Builders of pick-and-place and assembly machines need a flat pneumatic parallel jaw gripper for small parts of differing widths. It goes on the end of a light arm, where height and mass cost speed. The buyer is a supplier to these builders. They fit the gripper to their own wrist plates, add their own fingers, and feed it from a valve on the machine.

Parts are gripped from outside or inside with the same force, and must stay centred between the jaws. Some users add proximity switches, so their brackets need a place. The gripper works indoors near packed food, so its grease must be food-grade. It has to come apart for new seals. It is a middle-priced product: cost matters, but wear and lost alignment matter more.

The maker is a small automation firm with milling, turning and grinding. Local suppliers offer sheet work, castings, extrusions, moulding, printing, sintering, heat treatment, coating and catalogue parts.

| Need | Target or limit |
|---|---|
| Stroke | 7 mm a jaw |
| Grip, both jaws together | 80 N at 6 bar, up to 40 mm above the jaws |
| Payload | 0.4 kg |
| Closing time | 0.05 s at most |
| Size, jaws open, without fingers and fittings | 50 mm across the jaws' travel, 65 mm along it, 36 mm high |
| Mass | 250 g at most |
| Air | filtered, 2 to 8 bar, two M5 ports |
| Protection | IP40 |
| Temperature | 5 to 60 °C |
| Wrist plate | four M4 screws on 16 × 34 mm, two 3 mm dowels 34 mm apart |
| Fingers | two M3 screws 7 mm apart, 5 h8 tongue along the travel, 4 h8 key across it at one screw |
| Volume | 1,000 a year |

# The design

Here x runs along the piston, y along the jaws' travel and z up from the base.

**What the fingers ask of a flat body**

1. **Load cases.** The payload weighs 0.4 × 9.81 = 3.9 N. At 80 N of grip and a friction of 0.2, two fingers hold 2 × 40 × 0.2 = 16 N, so the payload is held at rest, and the 12 N left over allow the arm 30 m/s². The hard case is tipping: the force acts 40 mm above the jaws while the drive pushes at their feet. Strength is judged at 8 bar, without counting on friction to reduce the load.

**Getting thrust into 36 mm of height**

2. **A rodless piston lying across the jaws.** An upright piston with a wedge on its rod is the usual choice. An 8 mm rod would take 50 mm² from one side of a 322 mm² piston, so inside and outside grip would differ by 16%. A piston without a rod has equal areas.

3. **An oval chamber, 26 × 14 mm.** Its area is 12 × 14 + π × 7² = 322 mm², which gives 193 N at 6 bar and 257 N at 8 bar. A round bore of that area is 20.2 mm across. With 2 mm of floor, 1.6 of roof, 4.4 for the cam plate, 8.4 of jaw and 1.9 of bridge above the jaws, the gripper would be 38.5 mm high. The oval makes it 32.3 mm. The wrist plate's M4 threads and the cap's M3 threads limit the chamber's width: 2.5 and 1.2 mm of wall remain beside them.

4. **Ribs at 37.9°.** The piston travels 9 mm for the jaws' 7 mm. At 45° it would travel 7 mm in a body 43 mm wide, but the grip would fall short (item 9). A slope of 1 in 2 would give more force but need 14 mm of piston travel. The piston would also grow by 10 mm, because its seals must straddle a longer window. The body would go from 49 to 64 mm wide, against a limit of 50.

**One plate moves both jaws**

5. **Cam plate.** A tongue, 10 × 3.5 mm, passes through a window in the chamber's roof into a slot in the piston. Two ribs on top form a V and run in slanted grooves under the jaws. One rigid plate carries both ribs, so the jaws move equally and the part stays centred.
   - The tongue reaches 5 mm past the piston's axis, so the piston can push on its axis and is not cocked.
   - Tongue bending at 8 bar: 257 N × 8.6 mm / 19.3 mm³ = 115 MPa.
   - The ribs' ends are cut off 2.6 mm from the plate's middle. Whole round ends would run 0.8 mm into the guides.
   - Rib pressure: each rib carries 128.5 / sin 37.9° = 209 N on a flank 4.8 mm long and 1.0 high, or 43 MPa. Fully open, 1.2 mm of the closing flank runs out of the jaw, and this becomes 58 MPa.
   - These sliding faces call for case-hardened 16MnCr5, ground.

6. **Keeping air out of the cam pocket.** The window, with its chamfer, stays 0.7 mm inside the seals' grooves at both ends of travel. No sliding rod seal is needed.

**Holding a jaw upright**

7. **Long jaws between hardened lips.** Each jaw is 21.2 mm long. Its head rides on the guides' lips and its foot bears under them. At 8 bar the ribs push each jaw with 128.5 × 9 / 7 = 165 N. The tipping load is 165 N × 47.8 mm / 20 mm, about 395 N at each end of the jaw, shared by two lips. The guides overhang the body by 5.5 mm at each end, so an open jaw still has 19.7 mm of its length between them.

8. **Guides located by dowels.** The ribs also push both jaws sideways, with 257 N in all against one guide. Two 2 mm dowels could carry it alone at 257 / (2 × 3.14) = 41 MPa. The screws clamp; the dowels keep the slot's width.

**What friction leaves of 193 N**

9. **Grip estimate, greased, friction 0.1.**
   - Seals take a tenth: 174 N.
   - The plate's tipping takes 2 × 0.1 × 174 × 13.6 / 26 = 18 N: 156 N.
   - Ribs and guide walls leave 156 / tan(37.9° + 5.7°) − 0.1 × 156 = 148 N.
   - Jaw tipping at 40 mm leaves 148 / (1 + 2 × 0.1 × 47.8 / 21) = 102 N closed, and 148 / (1 + 2 × 0.1 × 47.8 / 19.7) = 100 N open, or 86 N if friction is 0.12. At 20 mm it is 117 N.

   Ribs at 45° would leave only 77 N closed and 75 N open at 40 mm. A chamber 2 mm wider would add 9%, but would thin the wall beside the M4 threads from 2.5 to 1.5 mm, and beside the cap's threads from 1.2 to 0.2 mm. I keep the walls and lay the ribs flatter. This takes 6 mm more body width and loads the jaws 9 / 7 as hard, which the proof load under the table must cover.

**Air, stops and cover**

10. **Ports.** Both M5 ports are in one end face, each with a straight 1.5 mm passage to its end of the chamber, so no cross-drilling needs a plug. The right-hand one lies higher to clear a cap screw. The valve and hoses belong to the machine.

11. **Stops.** The piston stops on the chamber's blind end and on the end cap. The cam plate has 0.4 mm to spare beyond each end of travel.

12. **Bridge.** An acetal bridge covers the middle of the slot, where the jaws part. Over the slot it is 15.6 mm wide, against the 14.6 mm between open jaws; a plain strip of 7.5 mm would leave 3.5 mm open on each side. A rail under it reaches into the fingers' channels, which are 1 mm deep. Its screwed ends stay 7.5 mm wide, to leave room for the switch brackets. It stands 1.9 mm above the jaws, so fingers must keep clear of the inner 7.5 mm of a closed jaw. A 1 mm wire must be tried at every gap.

**Making 1,000 a year**

- Body: aluminium 6061-T6, milled from flat bar in four set-ups, hard anodised, chamber lapped. The chamber opens on one side only, so there is one cap to seal.
- Guides: stainless 420, milled, lips induction hardened, ground. One shape, turned half round, serves both sides.
- Jaws: 16MnCr5, milled, case-hardened, ground, nickel plated. The two are mirror images.
- Cam plate: 16MnCr5, milled in two set-ups, case-hardened, ground from the keel. Plates are sorted to the coated ways.
- Piston: acetal, milled. Skirt and ring grooves come from one set-up, so they share an axis.
- End cap: aluminium 6061-T6, milled and anodised.
- Bridge: acetal, moulded in a plain two-plate tool with no slides.
- Bought: O-rings laid in oval grooves, M3 × 8 and M2 × 8 screws, 2 × 8 mm dowels.

**Assembly**

1. Screw the guides to the body against a slot-width gauge keyed in the keel's way. Ream the dowel holes through guides and body, mark the three as a set, then take them apart and wash them.
2. Fit the seals to the piston, grease it with H1 food-grade grease, and slide it in with a filler piece in the window.
3. Fit the sealed cap and its two screws, 0.8 N m.
4. Lower in the greased cam plate, then set the greased jaws on its ribs.
5. Bring the guides in from the sides, press in four dowels, and tighten four screws to 1 N m.
6. Screw on the bridge.

**Service.** Shut off the air and vent both ends of the chamber. Remove the guide screws and turn M3 screws into the guides' four free threads. They lift guides, jaws and bridge together off the body. The cam plate, cap and piston then come out. To rebuild, take off the bridge, drive the dowels out through the guides' open holes, and follow the order above from step 2. The same threads take switch brackets.

**Check against the brief**

| Target | Verdict |
|---|---|
| 7 mm a jaw | Met: 7 mm |
| 80 N up to 40 mm | Not certain: at 40 mm 102 N closed and 100 N open, but 86 N if friction is 0.12 and 79 N at 0.13. To be tested; if friction exceeds 0.12, the jaws need a slicker coating than nickel |
| Same force both ways, centred | Met by equal areas and one plate; running play to be tested |
| 0.4 kg | Met at 6 bar with the arm at rest: 100 N of grip holds 20 N at a friction of 0.2, against 3.9 N; fast moves to be tested |
| 0.05 s | To be tested; 2.9 cm³ in that time needs only 33 m/s in the passage |
| 50 × 65 × 36 mm | Met: 49 × 57 × 32.3 mm, jaws open |
| 250 g | Met: the pieces add up to about 219 g, and the rating is 235 g |
| 2 to 8 bar, M5 | Threads met, but the left port's spot face runs out at the body's corner and leaves a seat about 8 mm across, so wider fittings overhang, and the buyer must still be asked whether 8 mm ones will do; smooth motion at 2 bar to be tested |
| IP40 | Met by the drawing: the bridge covers 15.6 mm, against 14.6 mm between open jaws, and the gaps round the jaws under it are at most 0.5 mm; the 1 mm wire is still to be tried |
| 5 to 60 °C | At 60 °C the piston outgrows the body by about 0.05 mm a side, against 0.1 mm of play less the coat; to be tested |
| Wrist plate, fingers | Sizes met, with fingers that clear the bridge: M4 on 16 × 34 mm, two 3 H8 holes 34 mm apart, 5.03 mm channels, 4.03 mm keyways, M3 threads 7 mm apart. The H8 holes are sized before anodising, so they must be masked or reamed after it |
| Switch brackets, food-grade grease, new seals | Met: four free M3 threads, H1 grease, and the service order above |
| 1,000 a year | Processes suit it; not costed |
| Middle price | Not shown: the pieces must be costed before release; ground faces and matched sets are the main expense |
| Wear, alignment | Hardened slides and dowelled guides are drawn, but no life is worked out. The buyer has yet to name one in cycles; a run of that length must show the play it leaves |

One weak spot I do not accept: the grip goes with the air, since ribs at 37.9° do not lock and there is no spring. A part could fall on someone, so the instructions call for a double pilot-operated check valve in the machine's hoses, close to the ports, to hold either grip when the supply fails, and for a machine valve that stays put without current. They also call for a hand vent between the check valve and each port, to let out the trapped air for service. The holding time must be tested.

Weak spots that stay open:
- Dry slides would lose much of the grip and miss 80 N at 40 mm. The grease must be shown to last, or the instructions must set a greasing interval.
- The drive groove leaves 0.77 mm of jaw foot along the last 2 to 3 mm of one inner corner, where tipping presses hardest. Its bending and fatigue strength must be worked out before release; if it falls short, the groove must be shallower or the foot thicker. That corner then needs a proof load, with the 165 N a jaw of item 7.

design.py (build123d, millimetres) builds the pieces and their assembly, and ends with product, the parts list, where each made piece names the folder of its shop programs.

FILE: design.py
"""Flat pneumatic parallel gripper, 7 mm a jaw, 80 N at 6 bar.

A rodless oval piston lies across the body. It pushes the tongue of a cam plate, whose two ribs run in slanted grooves under the jaws.
x runs across the guides and along the chamber, y along the jaws' travel, z up from the base. The jaws stand closed.
"""

import math

from build123d import *


# Ratings
STROKE = 7  # of each jaw
TRAVEL = 9  # of the piston
RAMP_RATIO = STROKE / TRAVEL
RAMP = math.degrees(math.atan(RAMP_RATIO))  # angle of the ribs to the piston's travel, 37.9
RATED_BAR, MOST_BAR = 6, 8
GRIP = 80  # N, both jaws together; with greased slides they give about 138 just above their tops, 117 at 20 mm and 100 at 40 mm
SEAL_LOSS = 0.1  # share of the piston's thrust
PAYLOAD = 0.4  # kg
FINGER_L = 40  # the farthest grip point above a jaw
CLOSING_TIME = 0.02

# Holes and edges
PITCH = {2: 0.4, 3: 0.5, 4: 0.7, 5: 0.8}  # ISO metric coarse
DRILL_POINT = 140
RUN_OUT = 2  # pitches of drilled hole under a blind thread
THREAD_MOUTH = 0.15  # countersink beyond a thread's major diameter
LEAD_IN = 0.3
SEAL_LEAD = 30  # angle of the lead-ins that a seal passes
REAM_STOCK = 0.2  # on the diameter
REAM_ROOM = 1  # drilled hole under a reamed one

# Body
BODY_W, BODY_L, BODY_H = 49, 43, 22
BODY_CORNER, BODY_EDGE = 1, 0.4
CHAMBER_W, CHAMBER_H, CHAMBER_Z = 26, 14, 9  # oval cylinder of 322 mm2
CHAMBER_END, CAP_X = -22, 19.3  # its blind end, and the face of the cap
SEAT_X = 18.4  # from here outward it is wider by a lead-in, so that the piston's seals pass clear of the air passage
PORT_M, PORT_DEPTH = 5, 5  # air ports in the far end face, M5 x 0.8 to ISO 16030
SPOT_D, SPOT_DEPTH = 12, 0.2  # spot faces for a fitting's seal and hexagon
PASSAGE_D = 1.5
PORTS = {"open": ((-20, CHAMBER_Z), (-21.2, CHAMBER_Z)), "close": ((17.7, 14), (18.8, 13.3))}  # x, z of port and passage; the right pair lies above a cap screw
PASSAGE_END = 10  # y at which the passages end, inside the chamber
MOUNT_M, MOUNT_DEPTH, MOUNT_X, MOUNT_Y = 4, 6, 16, 34  # four threads in the base
LOCATOR_D, LOCATOR_DEPTH = 3, 4  # two holes for ISO 8734 dowels between them
SCREW_DEPTH, CAP_SCREW_DEPTH = 6.1, 6.7  # threads of the guide screws and of the cap screws
DOWEL_DEPTH = 3

# Guide
GUIDE_T = 5.8
GUIDE_TIP, TIP_X, TAPER = 27, 8.7, 27  # the ends overhang the body, and taper toward the slot
SLOT_W, SLOT_H = 15, 2.5  # the way of the jaws' feet, under the lips
LIP_X, LIP_EDGE = 5.7, 0.5
GUIDE_EDGE = 0.2
LIP_CORNER, TIP_CORNER, OUTER_CORNER = 0.5, 1, 1
SCREW_X, SCREW_Y, SCREW_HOLE = 21.5, 13.5, 3.4
NOTCH_W, NOTCH_DEPTH = 6, 3.1  # the counterbores are open to the outer edge
SENSOR_M, SENSOR_Y = 3, 7.5  # free threads for the brackets of inductive switches; they go through, and jack the guides off the body for service
DOWEL_X, DOWEL_Y, DOWEL_SUNK = 14.5, 16.5, 0.3

# Jaw: head and foot embrace the hardened lips over its whole length
FOOT_LIFT = 0.1  # the foot runs clear of the body
JAW_PLAY = 0.03  # under the lips, on each side of the foot, on the ribs and for a finger
JAW_H = 8.4
JAW_L = 21.2  # the closed jaws keep a small gap under the bridge
JAW_W, FOOT_H = SLOT_W - 2 * JAW_PLAY, SLOT_H - JAW_PLAY
JAW_Y = (BODY_L - JAW_L) / 2  # closed, its outer end is level with the body's
NECK_W, HEAD_Z, NECK_R, JAW_EDGE = 10.8, GUIDE_T, 0.5, 0.3
TONGUE_W, KEY_W = 5, 4  # of a finger, h8
CHANNEL_W, KEYWAY_W, CHANNEL_DEPTH = TONGUE_W + JAW_PLAY, KEY_W + JAW_PLAY, 1
PAD_L = 8  # of the outer pads
KEYWAY_Y = PAD_L + KEY_W / 2 - JAW_L / 2
FINGER_M, FINGER_PITCH = 3, 7
FINGER_DEPTH = 3.8
GROOVE_W, GROOVE_DEPTH, GROOVE_R = 3.2, 1.7, 0.5  # slanted drive groove

# Cam plate: a keel that runs in a narrow way of the body, a deck with two ribs above it, and a tongue below
WAY_W, WAY_DEPTH, WAY_R = 14, 4.4, 2.2
KEEL_PLAY, PLATE_LIFT = 0.05, 0.05  # between the way's walls, where the coat takes half of it, and under the guides
END_ROOM = 0.4  # beyond each end of the travel, so that only the piston meets a stop
PLATE_W, PLATE_L, PLATE_T, PLATE_R = 27, 27, WAY_DEPTH - PLATE_LIFT, 6.5
KEEL_L, KEEL_W, KEEL_H, KEEL_R = 25.5, WAY_W - KEEL_PLAY, 2.5, 2.5
ROOT_R = 0.5  # of keel and tongue
WAY_L = KEEL_L + TRAVEL + 2 * END_ROOM
POCKET_W, POCKET_L, POCKET_R, POCKET_DEPTH = PLATE_W + TRAVEL + 2 * END_ROOM, 28, 7, WAY_DEPTH - KEEL_H + ROOT_R  # the deck touches it nowhere
RELIEF_W, RELIEF_DEPTH = 16, 0.2  # the bands round ribs and tongue lie lower than the ground pads, which take the tongue's moment
RIB_Y, RIB_L, RIB_W, RIB_EDGE = 9.5, 8.7, GROOVE_W - JAW_PLAY, 0.4
RIB_END = (SLOT_W - TRAVEL) / 2 - END_ROOM  # the ribs are cut off here, so that they pass between the guides
RIB_ROOM = 0.2
RIB_TOP = WAY_DEPTH + GROOVE_DEPTH - RIB_ROOM
DRIVER_T, DRIVER_W, DRIVER_L, DRIVER_R = 3.5, 10, 13.6, 1  # the driving tongue reaches past the piston's axis, so that the piston is not cocked
DRIVER_EDGE = 0.5

# The tongue's window in the roof of the chamber; it stays 0.7 inside the seals' grooves at both ends of the travel
WINDOW_L, WINDOW_W, WINDOW_R = TRAVEL + DRIVER_T + 2 * END_ROOM, DRIVER_W + 2 * END_ROOM, 1.7
WINDOW_EDGE = 0.4  # chamfered from below, for the seal that passes it on its way in

# Piston
PISTON_PLAY = 0.1  # a side: room for the chamber's coat, and for the acetal to grow at 60 C
PISTON_L, PISTON_EDGE = CAP_X - CHAMBER_END - TRAVEL, 0.5
NOSE_W, NOSE_H, NOSE_L = 16, 4, 0.5  # stop bosses, round which the air reaches the faces
LAND_L, SEAL_GROOVE_W, SEAL_GLAND = 1.5, 1.9, 1.3  # the gland is measured from the chamber's wall; the seals are squeezed 13%
GREASE_X, GREASE_DEPTH = 7.5, 0.3  # two grooves, as wide as the seals', keep a store of grease
DRIVER_PLAY = 0.05
SOCKET_T, SOCKET_W = DRIVER_T + DRIVER_PLAY, 13  # the tongue's slot

# End cap: an oval plug under a flange with two ears, sunk flush in the right side
CAP_PLAY, FLANGE_PLAY = 0.05, 0.15  # a side: room for the coats of plug and seat, and round the flange
FLANGE, FLANGE_T = 0.8, 2.2  # the flange's recess: beyond the chamber's wall, and deep
EAR_W, EAR_CORNER, EAR_BLEND, EAR_SLOPE = 8, 3.5, 4, 45
CAP_SCREW_Y, CAP_SCREW_SUNK = 16, 0.1
CAP_LAND, CAP_GROOVE_W, CAP_GLAND = 0.8, 1.3, 0.8  # the seal is squeezed 20%

# Bridge
BRIDGE_L, BRIDGE_W, BRIDGE_H = 32.5, 7.5, 4.5
BRIDGE_END, BRIDGE_EDGE = 0.8, 0.5
ARCH_W, ARCH_H, INSIDE_R = 15.6, 2.9, 0.45
HOOD_L, HOOD_W, HOOD_H = 18.4, 15.6, 3.9  # the wide middle, over the slot between the open jaws
RAIL_W, RAIL_H = 4.2, 0.9  # under the deck, in the fingers' channels
DRAFT, SHUT_OFF = 1, 3
BRIDGE_SCREW_X, BRIDGE_HOLE, RECESS_D, HEAD_SUNK = 12, 2.2, 4.2, 0.3
CORING_W, CORING_L, CORING_DEPTH, CORING_PITCH = 1.1, 5, 2.6, 5.2  # pockets under the legs

# Bought parts
SCREW_M, SCREW_L, SCREW_HEAD_D, SCREW_HEAD_H, SCREW_KEY = 3, 8, 5.5, 3, 2.5  # ISO 4762
SMALL_M, SMALL_L, SMALL_HEAD_D, SMALL_HEAD_H, SMALL_SLOT = 2, 8, 3.8, 1.2, 0.5  # ISO 2009
CAP_SCREW_L, CAP_HEAD_D, CAP_HEAD_H, CAP_KEY = 8, 6.72, 1.86, 2  # ISO 10642 M3
DOWEL_D, DOWEL_L, DOWEL_LEAD, DOWEL_LEAD_ANGLE = 2, 8, 0.35, 15  # ISO 8734 m6
PISTON_CORD, CAP_CORD = 1.5, 1  # O-rings

# Places that follow
WAY_Z, ROOF_Z = BODY_H - WAY_DEPTH, CHAMBER_Z + CHAMBER_H / 2
PORT_Y = BODY_L / 2 - SPOT_DEPTH
PISTON_X = CHAMBER_END + PISTON_L / 2
WINDOW_X = PISTON_X + TRAVEL / 2
PLATE_X = -TRAVEL / 2
DRIVER_X = PISTON_X - PLATE_X
FLANGE_X = BODY_W / 2 - FLANGE_T
PLUG_L, CAP_T = FLANGE_X - CAP_X, BODY_W / 2 - CAP_X
SEAL_X = PISTON_L / 2 - NOSE_L - LAND_L - SEAL_GROOVE_W / 2
SEAL_LEAD_L = LEAD_IN / math.tan(math.radians(SEAL_LEAD))
TAPER_Y = GUIDE_TIP - (BODY_W / 2 - TIP_X) * math.tan(math.radians(TAPER))
GROOVE_Y = JAW_Y - RIB_Y - PLATE_X * RAMP_RATIO  # where the drive groove crosses the jaw's middle
GUIDE_TOP = BODY_H + GUIDE_T
COUNTERSINK_Z = BRIDGE_H - HEAD_SUNK - SMALL_HEAD_H + (RECESS_D - SMALL_M) / 2
GUIDE_OUTLINE = [  # x, y, corner radius
    (LIP_X, -GUIDE_TIP, LIP_CORNER), (TIP_X, -GUIDE_TIP, TIP_CORNER), (BODY_W / 2, -TAPER_Y, OUTER_CORNER),
    (BODY_W / 2, TAPER_Y, OUTER_CORNER), (TIP_X, GUIDE_TIP, TIP_CORNER), (LIP_X, GUIDE_TIP, LIP_CORNER),
]
SIDES = (-1, 1)
FROM_BELOW = (Align.CENTER, Align.CENTER, Align.MIN)


def corners(x, y):
    """Four places about the middle."""
    return [(i * x, j * y) for i, j in ((-1, -1), (1, -1), (1, 1), (-1, 1))]


def oval(beyond):
    """Width and height of an outline that lies so far outside the chamber's wall."""
    return CHAMBER_W + 2 * beyond, CHAMBER_H + 2 * beyond


def flange_outline(inside):
    """Corners (x, y, radius), clockwise, of an outline that lies so far inside the cap's recess."""
    rim, ear, slope = CHAMBER_H / 2 + FLANGE - inside, EAR_W / 2 - inside, math.radians(EAR_SLOPE)
    shoulder = (CHAMBER_W - CHAMBER_H) / 2 + rim * math.tan(slope / 2)
    quarter = [(shoulder, rim, rim), (shoulder + (rim - ear) / math.tan(slope), ear, EAR_BLEND + inside), (CAP_SCREW_Y + ear, ear, EAR_CORNER - inside)]
    half = quarter + [(x, -y, radius) for x, y, radius in reversed(quarter)]
    return [(-shoulder, rim, rim), *half, *[(-x, -y, radius) for x, y, radius in half[:-1]]]


def flange_sketch(inside):
    outline = flange_outline(inside)[::-1]
    with BuildSketch() as flange:
        Polygon(*[(x, y) for x, y, _ in outline], align=None)
        for x, y, radius in outline:
            fillet(flange.vertices().sort_by_distance((x, y, 0))[0], radius)
    return flange.sketch


def across(x, way=1):
    """A plane across the chamber, on its axis; it looks toward the cap, or away from it."""
    return Plane((x, 0, CHAMBER_Z), x_dir=(0, 1, 0), z_dir=(way, 0, 0))


def point_length(d):
    """Length of a drill's point."""
    return d / 2 / math.tan(math.radians(DRILL_POINT / 2))


def drilled_depth(m, depth):
    """Full-diameter depth of the tap drill under a blind thread."""
    return depth + RUN_OUT * PITCH[m]


def blind_hole(d, depth, mouth, drill_d, drill_depth, flat=False):
    """A countersunk hole down from z = 0, tapped or reamed to depth, with the drilled hole under it."""
    tip = drill_depth + (0 if flat else point_length(drill_d))
    with BuildPart() as hole:
        with BuildSketch(Plane.XZ):
            Polygon((0, 0), (0, -tip), (drill_d / 2, -drill_depth), (drill_d / 2, -depth), (d / 2, -depth), (d / 2, -mouth), (d / 2 + mouth, 0), align=None)
        revolve(axis=Axis.Z)
    return hole.part


def tapped_hole(m, depth, flat=False):
    return blind_hole(m, depth, THREAD_MOUTH, m - PITCH[m], drilled_depth(m, depth), flat)


def reamed_hole(d, depth):
    return blind_hole(d, depth, LEAD_IN, d - REAM_STOCK, depth + REAM_ROOM)


def make_body():
    screw_thread, mount_thread, port = tapped_hole(SCREW_M, SCREW_DEPTH), tapped_hole(MOUNT_M, MOUNT_DEPTH), tapped_hole(PORT_M, PORT_DEPTH, flat=True)
    dowel_hole, locator = reamed_hole(DOWEL_D, DOWEL_DEPTH), reamed_hole(LOCATOR_D, LOCATOR_DEPTH)
    cap_thread, recess = tapped_hole(SCREW_M, CAP_SCREW_DEPTH), across(FLANGE_X) * flange_sketch(0)
    with BuildPart() as body:
        with BuildSketch():
            RectangleRounded(BODY_W, BODY_L, BODY_CORNER)
        extrude(amount=BODY_H)
        chamfer(body.edges().group_by(Axis.Z)[0] + body.edges().group_by(Axis.Z)[-1], BODY_EDGE)
        # pocket of the cam plate's deck, and way of its keel
        with BuildSketch(Plane.XY.offset(BODY_H)):
            RectangleRounded(POCKET_W, POCKET_L, POCKET_R)
        extrude(amount=-POCKET_DEPTH, mode=Mode.SUBTRACT)
        chamfer(body.faces().sort_by(Axis.Z)[-1].inner_wires()[0].edges(), LEAD_IN)
        with BuildSketch(Plane.XY.offset(BODY_H)):
            RectangleRounded(WAY_L, WAY_W, WAY_R)
        extrude(amount=-WAY_DEPTH, mode=Mode.SUBTRACT)
        # chamber and cap seat, each behind a lead-in
        for mouth, end, beyond in ((SEAT_X, CHAMBER_END, 0), (FLANGE_X, SEAT_X, LEAD_IN)):
            with BuildSketch(across(mouth, -1)):
                SlotOverall(*oval(beyond))
            extrude(amount=mouth - end, mode=Mode.SUBTRACT)
            with BuildSketch(across(mouth, -1)):
                SlotOverall(*oval(beyond + LEAD_IN))
            extrude(amount=SEAL_LEAD_L, taper=SEAL_LEAD, mode=Mode.SUBTRACT)
        # recess and threads of the cap
        extrude(recess, amount=FLANGE_T, mode=Mode.SUBTRACT)
        with Locations(across(FLANGE_X)):
            with GridLocations(2 * CAP_SCREW_Y, 0, 2, 1):
                add(cap_thread, mode=Mode.SUBTRACT)
        # window of the tongue
        roof = Plane((WINDOW_X, 0, ROOF_Z))
        with BuildSketch(roof):
            RectangleRounded(WINDOW_L, WINDOW_W, WINDOW_R)
        extrude(amount=WAY_Z - ROOF_Z, mode=Mode.SUBTRACT)
        with BuildSketch(roof):
            RectangleRounded(WINDOW_L + 2 * WINDOW_EDGE, WINDOW_W + 2 * WINDOW_EDGE, WINDOW_R + WINDOW_EDGE)
        extrude(amount=WINDOW_EDGE, taper=45, mode=Mode.SUBTRACT)
        # air ports and their passages
        for (port_x, port_z), (passage_x, passage_z) in PORTS.values():
            with Locations(Plane((port_x, PORT_Y, port_z), z_dir=(0, 1, 0))):
                Cylinder(SPOT_D / 2, SPOT_DEPTH, align=FROM_BELOW, mode=Mode.SUBTRACT)
                add(port, mode=Mode.SUBTRACT)
            with Locations(Plane((passage_x, PASSAGE_END, passage_z), z_dir=(0, 1, 0))):
                Cylinder(PASSAGE_D / 2, BODY_L / 2 - PASSAGE_END, align=FROM_BELOW, mode=Mode.SUBTRACT)
        # threads and dowel holes of the guides
        with Locations(Plane.XY.offset(BODY_H)):
            with Locations(*corners(SCREW_X, SCREW_Y)):
                add(screw_thread, mode=Mode.SUBTRACT)
            with Locations(*corners(DOWEL_X, DOWEL_Y)):
                add(dowel_hole, mode=Mode.SUBTRACT)
        # mounting face
        with Locations(Plane.YX):
            with GridLocations(MOUNT_Y, MOUNT_X, 2, 2):
                add(mount_thread, mode=Mode.SUBTRACT)
            with GridLocations(MOUNT_Y, 0, 2, 1):
                add(locator, mode=Mode.SUBTRACT)
    return body.part


def make_guide():
    """The right-hand guide, with its origin on the middle of the slot's floor. Turned half round, it is the left-hand one."""
    with BuildPart() as guide:
        with BuildSketch() as plan:
            Polygon(*[(x, y) for x, y, _ in GUIDE_OUTLINE], align=None)
            for x, y, radius in GUIDE_OUTLINE:
                fillet(plan.vertices().sort_by_distance((x, y, 0))[0], radius)
        extrude(amount=GUIDE_T)
        levels = guide.edges().group_by(Axis.Z)
        chamfer(levels[0] + levels[-1], GUIDE_EDGE)
        # rebate under the lip
        wall = SLOT_W / 2
        with BuildSketch(Plane.XZ):
            Polygon((0, 0), (wall + GUIDE_EDGE, 0), (wall, GUIDE_EDGE), (wall, SLOT_H), (LIP_X + LIP_EDGE, SLOT_H),
                    (LIP_X, SLOT_H + LIP_EDGE), (0, SLOT_H + LIP_EDGE), align=None)
        extrude(amount=GUIDE_TIP, both=True, mode=Mode.SUBTRACT)
        # open counterbores
        top = Plane.XY.offset(GUIDE_T)
        with BuildSketch(top):
            with Locations(*[(SCREW_X + NOTCH_W / 2, side * SCREW_Y) for side in SIDES]):
                SlotCenterToCenter(NOTCH_W, NOTCH_W)
        extrude(amount=-NOTCH_DEPTH, mode=Mode.SUBTRACT)
        with Locations(top):
            with Locations(*[(SCREW_X, side * SCREW_Y) for side in SIDES]):
                Hole(SCREW_HOLE / 2)
            with Locations(*[(DOWEL_X, side * DOWEL_Y) for side in SIDES]):
                Hole(DOWEL_D / 2)
            with Locations(*[(SCREW_X, side * SENSOR_Y) for side in SIDES]):
                CounterSinkHole(SENSOR_M / 2, SENSOR_M / 2 + THREAD_MOUTH, counter_sink_angle=90)
            with Locations((BRIDGE_SCREW_X, 0)):
                CounterSinkHole(SMALL_M / 2, SMALL_M / 2 + THREAD_MOUTH, counter_sink_angle=90)
    return guide.part


def make_front_jaw():
    """Origin under its middle, level with the body's top; the outer end is at -y."""
    finger_thread = tapped_hole(FINGER_M, FINGER_DEPTH)
    with BuildPart() as jaw:
        with BuildSketch(Plane.XZ) as section:
            with Locations((0, FOOT_LIFT)):
                Rectangle(JAW_W, JAW_H - FOOT_LIFT, align=(Align.CENTER, Align.MIN))
            with Locations(*[(side * (NECK_W + JAW_W) / 2, (FOOT_H + HEAD_Z) / 2) for side in SIDES]):
                RectangleRounded(JAW_W, HEAD_Z - FOOT_H, NECK_R, mode=Mode.SUBTRACT)
            chamfer([v for v in section.vertices() if abs(v.X) > JAW_W / 2 - JAW_EDGE and v.Y < JAW_H - JAW_EDGE], JAW_EDGE)
        extrude(amount=JAW_L / 2, both=True)
        # channel and keyway for the finger
        with BuildSketch(Plane.XY.offset(JAW_H)):
            Rectangle(CHANNEL_W, JAW_L)
            with Locations((0, KEYWAY_Y)):
                Rectangle(JAW_W, KEYWAY_W)
        extrude(amount=-CHANNEL_DEPTH, mode=Mode.SUBTRACT)
        with Locations(*[(0, y, JAW_H - CHANNEL_DEPTH) for y in (KEYWAY_Y, KEYWAY_Y - FINGER_PITCH)]):
            add(finger_thread, mode=Mode.SUBTRACT)
        # drive groove
        with BuildSketch(Plane((0, GROOVE_Y, 0), x_dir=(-RAMP_RATIO, 1, 0), z_dir=(1, RAMP_RATIO, 0))):
            RectangleRounded(GROOVE_W, 2 * GROOVE_DEPTH, GROOVE_R)
        extrude(amount=JAW_L, both=True, mode=Mode.SUBTRACT)
    return jaw.part


def make_rear_jaw():
    front = make_front_jaw()
    with BuildPart() as jaw:
        add(front)
        mirror(about=Plane.XZ, mode=Mode.REPLACE)
    return jaw.part


def make_cam_plate():
    """Origin on the keel's underside, midway between the ribs."""
    with BuildPart() as plate:
        # keel and deck
        with BuildSketch():
            RectangleRounded(KEEL_L, KEEL_W, KEEL_R)
        extrude(amount=KEEL_H)
        chamfer(plate.edges().group_by(Axis.Z)[0], LEAD_IN)
        with BuildSketch(Plane.XY.offset(KEEL_H)):
            RectangleRounded(PLATE_W, PLATE_L, PLATE_R)
        extrude(amount=PLATE_T - KEEL_H)
        fillet(plate.faces().filter_by(Plane.XY).sort_by(Axis.Z)[1].inner_wires()[0].edges(), ROOT_R)
        with BuildSketch(Plane.XY.offset(PLATE_T)):
            Rectangle(RELIEF_W, PLATE_L)
        extrude(amount=-RELIEF_DEPTH, mode=Mode.SUBTRACT)
        # two ribs in a V
        with BuildSketch(Plane.XY.offset(PLATE_T - RELIEF_DEPTH)):
            for side in SIDES:
                with Locations((0, side * RIB_Y)):
                    SlotOverall(RIB_L, RIB_W, rotation=-side * RAMP)
        extrude(amount=RIB_TOP - PLATE_T + RELIEF_DEPTH)
        chamfer(plate.edges().group_by(Axis.Z)[-1], RIB_EDGE)
        # ends of the ribs, cut off
        with BuildSketch(Plane.XY.offset(PLATE_T - RELIEF_DEPTH)):
            with Locations(*[(side * (RIB_END + RIB_W / 2), 0) for side in SIDES]):
                Rectangle(RIB_W, PLATE_L)
        extrude(amount=RIB_TOP, mode=Mode.SUBTRACT)
        # tongue, with its root sunk in a band
        with BuildSketch(Plane.XZ):
            with Locations((DRIVER_X, 0)):
                SlotOverall(RELIEF_W, 2 * ROOT_R)
        extrude(amount=KEEL_W, both=True, mode=Mode.SUBTRACT)
        with BuildSketch(Plane((DRIVER_X, 0, ROOT_R))):
            RectangleRounded(DRIVER_T, DRIVER_W, DRIVER_R)
        extrude(amount=-ROOT_R - DRIVER_L)
        fillet(plate.edges(Select.LAST).group_by(Axis.Z)[-1], ROOT_R)
        chamfer(plate.edges().group_by(Axis.Z)[0], DRIVER_EDGE)
    return plate.part


def make_piston():
    """Along x, about its middle; the mouth of the tongue's slot looks up."""
    top = Plane((0, 0, CHAMBER_H / 2 - PISTON_PLAY), x_dir=(0, 1, 0), z_dir=(0, 0, -1))
    with BuildPart() as piston:
        with BuildSketch(Plane.YZ):
            SlotOverall(*oval(-PISTON_PLAY))
        extrude(amount=PISTON_L / 2 - NOSE_L, both=True)
        chamfer(piston.edges().group_by(Axis.X)[0] + piston.edges().group_by(Axis.X)[-1], PISTON_EDGE)
        with BuildSketch(Plane.YZ):
            SlotOverall(NOSE_W, NOSE_H)
        extrude(amount=PISTON_L / 2, both=True)
        # grooves for the seals and for grease
        for x, floor in ((SEAL_X, SEAL_GLAND), (GREASE_X, PISTON_PLAY + GREASE_DEPTH)):
            with BuildSketch(*[Plane.YZ.offset(side * x) for side in SIDES]):
                SlotOverall(*oval(0))
                SlotOverall(*oval(-floor), mode=Mode.SUBTRACT)
            extrude(amount=SEAL_GROOVE_W / 2, both=True, mode=Mode.SUBTRACT)
        # slot of the tongue
        with BuildSketch(top):
            SlotOverall(SOCKET_W, SOCKET_T)
        extrude(amount=CHAMBER_H, mode=Mode.SUBTRACT)
        with BuildSketch(top):
            SlotOverall(SOCKET_W + 2 * LEAD_IN, SOCKET_T + 2 * LEAD_IN)
        extrude(amount=LEAD_IN, taper=45, mode=Mode.SUBTRACT)
    return piston.part


def make_end_cap():
    """Along z, from the face that the piston stops on."""
    flange = Plane.XY.offset(PLUG_L) * flange_sketch(FLANGE_PLAY)
    with BuildPart() as cap:
        with BuildSketch():
            SlotOverall(*oval(LEAD_IN - CAP_PLAY))
        extrude(amount=PLUG_L)
        chamfer(cap.edges().group_by(Axis.Z)[0], LEAD_IN)
        # seal groove
        with BuildSketch(Plane.XY.offset(CAP_LAND)):
            SlotOverall(*oval(LEAD_IN))
            SlotOverall(*oval(LEAD_IN - CAP_GLAND), mode=Mode.SUBTRACT)
        extrude(amount=CAP_GROOVE_W, mode=Mode.SUBTRACT)
        # flange and seats of the screws
        extrude(flange, amount=FLANGE_T)
        with Locations(*[(side * CAP_SCREW_Y, 0, CAP_T) for side in SIDES]):
            CounterSinkHole(SCREW_HOLE / 2, CAP_HEAD_D / 2 + CAP_SCREW_SUNK, counter_sink_angle=90)
    return cap.part


def arch_room(width):
    """The room under the bridge's deck, through which the jaws pass."""
    with BuildPart() as room:
        with BuildSketch(Plane.XZ) as section:
            Trapezoid(ARCH_W + 2 * ARCH_H * math.tan(math.radians(SHUT_OFF)), ARCH_H, 90 - SHUT_OFF, align=(Align.CENTER, Align.MIN))
            fillet(section.vertices().group_by(Axis.Y)[-1], INSIDE_R)
            with Locations((0, ARCH_H)):
                Rectangle(RAIL_W, 2 * RAIL_H, mode=Mode.SUBTRACT)
        extrude(amount=width / 2, both=True)
    return room.part


def hood_block():
    """The wide middle of the bridge, before the jaws' room is cut out."""
    with BuildPart() as block:
        with BuildSketch():
            Rectangle(HOOD_L, HOOD_W)
        extrude(amount=HOOD_H, taper=DRAFT)
        fillet(block.edges() - block.edges().group_by(Axis.Z)[0], BRIDGE_EDGE)
    return block.part


def make_bridge():
    """Origin between the feet."""
    arch, hood = arch_room(BRIDGE_L), hood_block()
    with BuildPart() as bridge:
        with BuildSketch():
            Rectangle(BRIDGE_L, BRIDGE_W)
        extrude(amount=BRIDGE_H, taper=DRAFT)
        chamfer(bridge.edges().group_by(Axis.Z)[-1].filter_by(Axis.Y), BRIDGE_END)
        fillet(bridge.edges() - bridge.edges().group_by(Axis.Z)[0], BRIDGE_EDGE)
        add(hood)
        add(arch, mode=Mode.SUBTRACT)
        screws = [(side * BRIDGE_SCREW_X, 0) for side in SIDES]
        # cored legs
        with BuildSketch():
            with Locations(*screws):
                with GridLocations(CORING_PITCH, 0, 2, 1):
                    SlotOverall(CORING_L, CORING_W, rotation=90)
        extrude(amount=CORING_DEPTH, taper=DRAFT, mode=Mode.SUBTRACT)
        fillet(bridge.edges(Select.LAST).group_by(Axis.Z)[-1], INSIDE_R)
        # seats of the countersunk screws
        with Locations(*[(x, y, COUNTERSINK_Z) for x, y in screws]):
            CounterSinkHole(BRIDGE_HOLE / 2, RECESS_D / 2, counter_sink_angle=90)
            Cylinder(RECESS_D / 2, BRIDGE_H, align=FROM_BELOW, mode=Mode.SUBTRACT)
    return bridge.part


def make_guide_screw():
    with BuildPart() as screw:
        Cylinder(SCREW_HEAD_D / 2, SCREW_HEAD_H, align=FROM_BELOW)
        with BuildSketch():
            Circle(SCREW_M / 2)
        extrude(amount=-SCREW_L)
        ends = screw.edges().filter_by(GeomType.CIRCLE).sort_by(Axis.Z)
        chamfer([ends[0], ends[-1]], SCREW_M / 10)
        with BuildSketch(Plane.XY.offset(SCREW_HEAD_H)):
            RegularPolygon(SCREW_KEY / 2, 6, major_radius=False)
        extrude(amount=-0.55 * SCREW_HEAD_H, mode=Mode.SUBTRACT)
    return screw.part


def make_bridge_screw():
    """Origin on top of the head."""
    head, shank = SMALL_HEAD_D / 2, SMALL_M / 2
    rim, tip = SMALL_HEAD_H - (head - shank), PITCH[SMALL_M] / 2
    with BuildPart() as screw:
        with BuildSketch(Plane.XZ):
            Polygon((0, 0), (0, -SMALL_L), (shank - tip, -SMALL_L), (shank, tip - SMALL_L), (shank, -SMALL_HEAD_H), (head, -rim), (head, 0), align=None)
        revolve(axis=Axis.Z)
        with BuildSketch():
            Rectangle(SMALL_SLOT, 2 * SMALL_HEAD_D)
        extrude(amount=-SMALL_SLOT, mode=Mode.SUBTRACT)
    return screw.part


def make_cap_screw():
    """Origin on top of the head."""
    head, shank, tip = CAP_HEAD_D / 2, SCREW_M / 2, SCREW_M / 10
    with BuildPart() as screw:
        with BuildSketch(Plane.XZ):
            Polygon((0, 0), (0, -CAP_SCREW_L), (shank - tip, -CAP_SCREW_L), (shank, tip - CAP_SCREW_L), (shank, -CAP_HEAD_H), (head, 0), align=None)
        revolve(axis=Axis.Z)
        with BuildSketch():
            RegularPolygon(CAP_KEY / 2, 6, major_radius=False)
        extrude(amount=-0.7 * CAP_HEAD_H, mode=Mode.SUBTRACT)
    return screw.part


def make_guide_dowel():
    """Standing on the end that goes in first."""
    with BuildPart() as dowel:
        with Locations((0, 0, DOWEL_LEAD)):
            Cylinder(DOWEL_D / 2, DOWEL_L - DOWEL_LEAD, align=FROM_BELOW)
        fillet(dowel.edges().sort_by(Axis.Z)[-1], 0.08 * DOWEL_D)
        Cone(DOWEL_D / 2 - DOWEL_LEAD * math.tan(math.radians(DOWEL_LEAD_ANGLE)), DOWEL_D / 2, DOWEL_LEAD, align=FROM_BELOW)
    return dowel.part


def o_ring(wall, cord):
    """A round O-ring as it lies in an oval groove, against a wall that is so far outside the chamber's."""
    width, height = oval(wall - cord / 2)
    with BuildPart() as ring:
        with BuildSketch(Plane.YZ):
            with GridLocations(height, 0, 2, 1):
                Circle(cord / 2)
        extrude(amount=(width - height) / 2, both=True)
        for side in SIDES:
            end = side * (width - height) / 2
            with BuildSketch(Plane.YZ.offset(end)):
                with Locations((-side * height / 2, 0)):
                    Circle(cord / 2)
            revolve(axis=Axis((end, 0, 0), (0, 0, 1)), revolution_arc=180)
    return ring.part


def make_piston_seal():
    return o_ring(0, PISTON_CORD)


def make_cap_seal():
    return o_ring(LEAD_IN, CAP_CORD)


if __name__ == "__main__":
    guide, guide_screw, guide_dowel = make_guide(), make_guide_screw(), make_guide_dowel()
    bridge_screw, cap_screw, piston_seal = make_bridge_screw(), make_cap_screw(), make_piston_seal()
    assembly = Compound(children=[
        Location((0, 0, 0)) * make_body(),  # Body-1
        Location((PISTON_X, 0, CHAMBER_Z)) * make_piston(),  # Piston-1
        *[Location(across(PISTON_X + side * SEAL_X)) * piston_seal for side in SIDES],  # Piston seal
        Location(across(CAP_X)) * make_end_cap(),  # End cap-1
        Location(across(CAP_X + CAP_LAND + CAP_GROOVE_W / 2)) * make_cap_seal(),  # Cap seal-1
        *[Location(across(BODY_W / 2 - CAP_SCREW_SUNK)) * Location((side * CAP_SCREW_Y, 0, 0)) * cap_screw for side in SIDES],  # Cap screw
        Location((PLATE_X, 0, WAY_Z)) * make_cam_plate(),  # Cam plate-1
        Location((0, -JAW_Y, BODY_H)) * make_front_jaw(),  # Front jaw-1
        Location((0, JAW_Y, BODY_H)) * make_rear_jaw(),  # Rear jaw-1
        *[Location((0, 0, BODY_H), (0, 0, turn)) * guide for turn in (180, 0)],  # Guide
        *[Location((x, y, GUIDE_TOP - NOTCH_DEPTH)) * guide_screw for x, y in corners(SCREW_X, SCREW_Y)],  # Guide screw
        *[Location((x, y, GUIDE_TOP - DOWEL_SUNK - DOWEL_L)) * guide_dowel for x, y in corners(DOWEL_X, DOWEL_Y)],  # Guide dowel
        Location((0, 0, GUIDE_TOP)) * make_bridge(),  # Bridge-1
        *[Location((side * BRIDGE_SCREW_X, 0, GUIDE_TOP + BRIDGE_H - HEAD_SUNK)) * bridge_screw for side in SIDES],  # Bridge screw
    ])

    piston_area = (CHAMBER_W - CHAMBER_H) * CHAMBER_H + math.pi * CHAMBER_H ** 2 / 4
    rated, peak = (int(piston_area * bar / 10) for bar in (RATED_BAR, MOST_BAR))
    rib_z = BODY_H + GROOVE_DEPTH / 2
    four = range(1, 5)
    dowel_holes = [{"at": [x, y, BODY_H - DOWEL_DEPTH / 2], "d": DOWEL_D, "size": "H7", "position": 0.02} for x, y in corners(DOWEL_X, DOWEL_Y)]

    def flanks(y, z, width, side):
        """Both flanks of a rib or groove that crosses x = 0 at y; the band holds its width, place and angle."""
        across_x, across_y = side * math.sin(math.radians(RAMP)), math.cos(math.radians(RAMP))
        return [{"at": [k * width / 2 * across_x, y + k * width / 2 * across_y, z], "place": 0.005, "ra": 0.4} for k in SIDES]

    def jaw_tolerances(outer):
        y, pads = outer * JAW_L / 3, JAW_H - CHANNEL_DEPTH / 2
        return {"general": "ISO 2768-fH", "datums": [[LIP_X + 1, y, HEAD_Z], [JAW_W / 2, y, FOOT_H / 2], [0, outer * JAW_L / 2, JAW_H / 2]], "features": [
            *[{"at": [side * JAW_W / 2, y, FOOT_H / 2], "place": 0.004, "ra": 0.4} for side in SIDES],
            *[{"at": [side * (LIP_X + 1), y, z], "place": 0.004, "ra": 0.4} for side in SIDES for z in (FOOT_H, HEAD_Z)],
            *flanks(-outer * GROOVE_Y, GROOVE_DEPTH / 2, GROOVE_W, outer),
            *[{"at": [side * CHANNEL_W / 2, y, pads], "place": 0.01} for side in SIDES],
            *[{"at": [NECK_W / 2, -outer * KEYWAY_Y + side * KEYWAY_W / 2, pads], "place": 0.01} for side in SIDES],
        ]}

    product = {
        "name": "Pneumatic parallel jaw gripper",
        "yearly": 1000,
        "pieces": {
            "Body": {"folder": "body", "material": "aluminium 6061-T6", "finish": "black anodised"},
            "Guide": {"folder": "guide", "material": "stainless steel 420", "finish": "#96938f steel"},
            "Front jaw": {"folder": "front_jaw", "material": "case-hardening steel 16MnCr5", "finish": "nickel"},
            "Rear jaw": {"folder": "rear_jaw", "material": "case-hardening steel 16MnCr5", "finish": "nickel"},
            "Cam plate": {"folder": "cam_plate", "material": "case-hardening steel 16MnCr5", "finish": "ground steel"},
            "Piston": {"folder": "piston", "material": "acetal (POM)", "finish": "white plastic"},
            "End cap": {"folder": "end_cap", "material": "aluminium 6061-T6", "finish": "black anodised"},
            "Bridge": {"folder": "bridge", "material": "acetal (POM)", "finish": "#e2c000 plastic"},
            "Guide screw": {"bought": "ISO4762 M3x8", "finish": "stainless steel"},
            "Bridge screw": {"bought": "slotted countersunk screw ISO 2009 M2 x 8, A2", "material": "stainless steel", "finish": "stainless steel", "grams": 0.2,
                             "threads": [{"male": True, "d": SMALL_M, "pitch": PITCH[SMALL_M], "from": [0, 0, -SMALL_HEAD_H], "to": [0, 0, -SMALL_L]}]},
            "Cap screw": {"bought": "ISO10642 M3x8", "finish": "stainless steel"},
            "Guide dowel": {"bought": "hardened dowel pin 2 m6 x 8, steel, ISO 8734", "material": "hardened steel, 60 HRC", "finish": "ground steel", "grams": 0.2},
            "Piston seal": {"bought": "O-ring 18 x 1.5, NBR 70, laid in an oval groove", "material": "rubber NBR", "finish": "black rubber", "grams": 0.14},
            "Cap seal": {"bought": "O-ring 19.5 x 1, NBR 70, laid in an oval groove", "material": "rubber NBR", "finish": "black rubber", "grams": 0.07},
        },
        "bodies": {
            "frame": ["Body-1"],
            "piston": ["Piston-1", "Piston seal-1", "Piston seal-2"],
            "cam plate": ["Cam plate-1"],
            "front jaw": ["Front jaw-1"],
            "rear jaw": ["Rear jaw-1"],
        },
        "joins": [[f"Guide dowel-{k}", "Guide-1" if x < 0 else "Guide-2", "press"] for k, (x, _) in zip(four, corners(DOWEL_X, DOWEL_Y))],
        "joints": [
            {"name": "piston", "type": "slide", "on": "frame", "moves": "piston", "at": [PISTON_X, 0, CHAMBER_Z], "axis": [1, 0, 0], "range": [0, TRAVEL]},
            {"name": "cam plate", "type": "slide", "on": "frame", "moves": "cam plate", "at": [PLATE_X, 0, WAY_Z + KEEL_H / 2], "axis": [1, 0, 0], "range": [0, TRAVEL]},
            {"name": "front jaw", "type": "slide", "on": "frame", "moves": "front jaw", "at": [0, -JAW_Y, BODY_H + FOOT_H / 2], "axis": [0, -1, 0], "range": [0, STROKE]},
            {"name": "rear jaw", "type": "slide", "on": "frame", "moves": "rear jaw", "at": [0, JAW_Y, BODY_H + FOOT_H / 2], "axis": [0, 1, 0], "range": [0, STROKE]},
        ],
        "loops": [
            {"between": ["piston", "cam plate"], "type": "slot", "at": [PISTON_X, 0, CHAMBER_Z], "axis": [0, 0, 1], "along": [0, 1, 0]},
            *[{"between": [jaw, "cam plate"], "type": "slot", "at": [PLATE_X, side * RIB_Y, rib_z], "axis": [0, 0, 1], "along": [1, -side * RAMP_RATIO, 0]}
              for jaw, side in zip(("front jaw", "rear jaw"), SIDES)],
        ],
        "stops": [
            {"joint": "piston", "at": 0, "between": ["Piston-1", "Body-1"]},
            {"joint": "piston", "at": TRAVEL, "between": ["Piston-1", "End cap-1"]},
        ],
        # Supply: filtered air at 2 to 8 bar from the host's 5/2 valve. The left port opens the jaws, the right one closes them. Nothing is electric.
        # Rated and peak are pressure times area at 6 and 8 bar, before the seals take their tenth
        "drives": [{"joint": "piston", "by": ["Body-1", "Piston-1"], "rated": rated, "peak": peak, "speed": TRAVEL / CLOSING_TIME, "brake": False}],
        # The work is held between the user's fingers, and both jaws share the payload; the point stands on one jaw's top
        "tools": [{"on": "Front jaw-1", "at": [0, -JAW_Y, BODY_H + JAW_H], "payload_kg": PAYLOAD}],
        # Grease: NSF H1, for life, on the seals, in the piston's grooves, and on chamber, tongue, keel, pads, ribs and lips.
        # Service: screws in the four free threads lift guides, jaws and bridge as one, by the 2.5 that the dowels stand in the body;
        # the dowels are then driven out through the guides' open holes, and the order below holds again.
        "order": [
            {"put": ["Body-1"]},
            {"group": "piston", "steps": [{"put": ["Piston-1"]}, {"put": ["Piston seal-1"], "from": [-1, 0, 0], "travel": 8}, {"put": ["Piston seal-2"], "from": [1, 0, 0], "travel": 8}]},
            {"put": ["@piston"], "from": [1, 0, 0], "travel": 51},  # greased, with a filler piece in the window
            {"group": "cap", "steps": [{"put": ["End cap-1"]}, {"put": ["Cap seal-1"], "from": [-1, 0, 0], "travel": 6}]},
            {"put": ["@cap"], "from": [1, 0, 0], "travel": 12},
            {"put": ["Cap screw-1", "Cap screw-2"], "from": [1, 0, 0], "travel": 12},  # with thread lock, 0.8 N m
            {"put": ["Cam plate-1"], "from": [0, 0, 1], "travel": 22},  # greased
            {"put": ["Front jaw-1", "Rear jaw-1"], "from": [0, 0, 1], "travel": 10},  # greased; the lips' chamfered edges take them up
            {"put": ["Guide-1"], "from": [-1, 0, 0], "travel": 20},
            {"put": ["Guide-2"], "from": [1, 0, 0], "travel": 20},
            {"put": [f"Guide dowel-{k}" for k in four], "from": [0, 0, 1], "travel": 15},  # with retaining compound on the end that stays in the guide
            {"put": [f"Guide screw-{k}" for k in four], "from": [0, 0, 1], "travel": 15},  # with thread lock, 1 N m
            {"put": ["Bridge-1"], "from": [0, 0, 1], "travel": 10},
            {"put": ["Bridge screw-1", "Bridge screw-2"], "from": [0, 0, 1], "travel": 12},  # with thread lock, 0.1 N m
        ],
        "show": [
            {"move": {"piston": TRAVEL}, "seconds": 1.5},
            {"move": {"piston": 0}, "seconds": 1.5},
            {"move": {"piston": TRAVEL}, "seconds": 0.75},
            {"move": {"piston": 0}, "seconds": 0.75},
            {"move": {"piston": TRAVEL}, "seconds": 0.75},
            {"move": {"piston": 0}, "seconds": 0.75},
        ],
        "tolerances": {  # sizes hold before coating; the chamber's roughness holds after it
            # Before assembly the guides are screwed down against a gauge as wide as the slot, which is keyed in the keel's way.
            # The dowel holes are then reamed through both, and the three stay a set; each piece is made here with these holes at size
            "together": [["Body", "Guide"]],
            "Body": {"general": "ISO 2768-mK", "datums": [[0, -MOUNT_Y / 2, BODY_H], [0, WAY_W / 2, WAY_Z + KEEL_H / 2], [BODY_W / 2, 0, WAY_Z + KEEL_H / 2]], "features": [
                *dowel_holes,
                *[{"at": [WINDOW_X + SEAL_X, 0, CHAMBER_Z + side * CHAMBER_H / 2], "place": 0.02, "ra": 0.4} for side in SIDES],
                *[{"at": [WINDOW_X, side * CHAMBER_W / 2, CHAMBER_Z], "size": "H9", "position": 0.04, "ra": 0.4} for side in SIDES],
                *[{"at": [CAP_X + PLUG_L / 2, 0, CHAMBER_Z + side * (CHAMBER_H / 2 + LEAD_IN)], "place": 0.02, "ra": 0.8} for side in SIDES],
                *[{"at": [0, side * WAY_W / 2, WAY_Z + KEEL_H / 2], "place": 0.011, "ra": 0.8} for side in SIDES],  # cam plates are sorted to the coated ways, for 0.01 to 0.03 of play
                {"at": [KEEL_L / 2, 0, WAY_Z], "place": 0.015, "ra": 0.8},
                *[{"at": [WINDOW_X + side * WINDOW_L / 2, 0, (ROOF_Z + WAY_Z) / 2], "place": 0.1} for side in SIDES],
                {"at": [CHAMBER_END, 0, CHAMBER_Z], "place": 0.05},
                *[{"at": [x, CHAMBER_W / 2 + 1, z], "d": PASSAGE_D, "position": 0.2} for _, (x, z) in PORTS.values()],
                {"at": [FLANGE_X, CAP_SCREW_Y + SCREW_M, CHAMBER_Z], "place": 0.05},
                *[{"at": [0, side * MOUNT_Y / 2, LOCATOR_DEPTH / 2], "d": LOCATOR_D, "size": "H8", "position": 0.04} for side in SIDES],
            ]},
            "Guide": {"general": "ISO 2768-fH", "datums": [[BRIDGE_SCREW_X, SENSOR_Y, 0], [SLOT_W / 2, 0, SLOT_H / 2]], "features": [
                {"at": [SLOT_W / 2, 0, SLOT_H / 2], "place": 0.004, "ra": 0.4},
                *[{"at": [LIP_X + 1, 0, z], "place": 0.004, "ra": 0.4} for z in (SLOT_H, GUIDE_T)],
                *[{"at": [DOWEL_X, side * DOWEL_Y, GUIDE_T / 2], "d": DOWEL_D, "size": "H7"} for side in SIDES],
            ]},
            "Front jaw": jaw_tolerances(-1),
            "Rear jaw": jaw_tolerances(1),
            "Cam plate": {"general": "ISO 2768-fH", "datums": [[(RELIEF_W + PLATE_W) / 4, 0, 0], [0, KEEL_W / 2, KEEL_H / 2], [DRIVER_X + DRIVER_T / 2, 0, -DRIVER_L / 2]], "features": [
                *[{"at": [0, side * KEEL_W / 2, KEEL_H / 2], "place": 0.004, "ra": 0.4} for side in SIDES],
                *[{"at": [side * (RELIEF_W + PLATE_W) / 4, 0, z], "place": 0.005, "ra": 0.4} for side in SIDES for z in (0, PLATE_T)],
                *[flank for side in SIDES for flank in flanks(side * RIB_Y, (PLATE_T + RIB_TOP) / 2, RIB_W, side)],
                *[{"at": [DRIVER_X + side * DRIVER_T / 2, 0, -DRIVER_L / 2], "place": 0.005} for side in SIDES],
            ]},
            "Piston": {"general": "ISO 2768-fH", "features": [
                *[{"at": [SEAL_X / 3, 0, side * (CHAMBER_H / 2 - PISTON_PLAY)], "place": 0.02} for side in SIDES],
                *[{"at": [end * SEAL_X, 0, side * (CHAMBER_H / 2 - SEAL_GLAND)], "place": 0.02, "ra": 0.8} for end in SIDES for side in SIDES],
                *[{"at": [side * SOCKET_T / 2, 0, 0], "place": 0.02} for side in SIDES],
            ]},
            "End cap": {"general": "ISO 2768-fH", "features": [
                *[{"at": [0, side * (CHAMBER_H / 2 + LEAD_IN - CAP_PLAY), PLUG_L - LEAD_IN], "place": 0.01} for side in SIDES],
                *[{"at": [0, side * (CHAMBER_H / 2 + LEAD_IN - CAP_GLAND), CAP_LAND + CAP_GROOVE_W / 2], "place": 0.02, "ra": 0.8} for side in SIDES],
            ]},
        },
        "part_of": "pick-and-place robot",
        "spec": {
            "grams": 235,
            "size": [BODY_W, 2 * GUIDE_TIP, GUIDE_TOP + BRIDGE_H],
            "ip": 40,
            "celsius": [5, 60],
            "mates": [["Body-1", "M5"], ["Body-1", "M4"], ["Front jaw-1", "M3"], ["Rear jaw-1", "M3"]],
            # Each jaw has half of the thrust that the seals leave, times the gain of the ramp
            "work": [{"drive": "piston", "by": "fluid", "out": jaw, "travel": STROKE, "newtons": GRIP / 2, "rated": round(rated * (1 - SEAL_LOSS) * TRAVEL / STROKE / 2)} for jaw in ("front jaw", "rear jaw")],
            "loads": [
                {"in": "Body-1", "bar": MOST_BAR},
                # gripping from outside, and from inside
                *[{"on": jaw, "newtons": round(peak * TRAVEL / STROKE / 2), "way": [0, way * side, 0], "at": [0, side * JAW_Y, BODY_H + JAW_H + FINGER_L]}
                  for way in (1, -1) for jaw, side in zip(("Front jaw-1", "Rear jaw-1"), SIDES)],
            ],
            "flows": [  # each passage ends in a shut chamber, and the air leaves by the way it came
                {"of": "air", "bar": MOST_BAR, "in": [x, BODY_L / 2 - 1, z], "out": [end, 0, CHAMBER_Z - NOSE_H], "bore": 1}
                for ((x, z), _), end in zip(PORTS.values(), (CHAMBER_END + NOSE_L / 2, CAP_X - TRAVEL / 2))
            ],
        },
    }
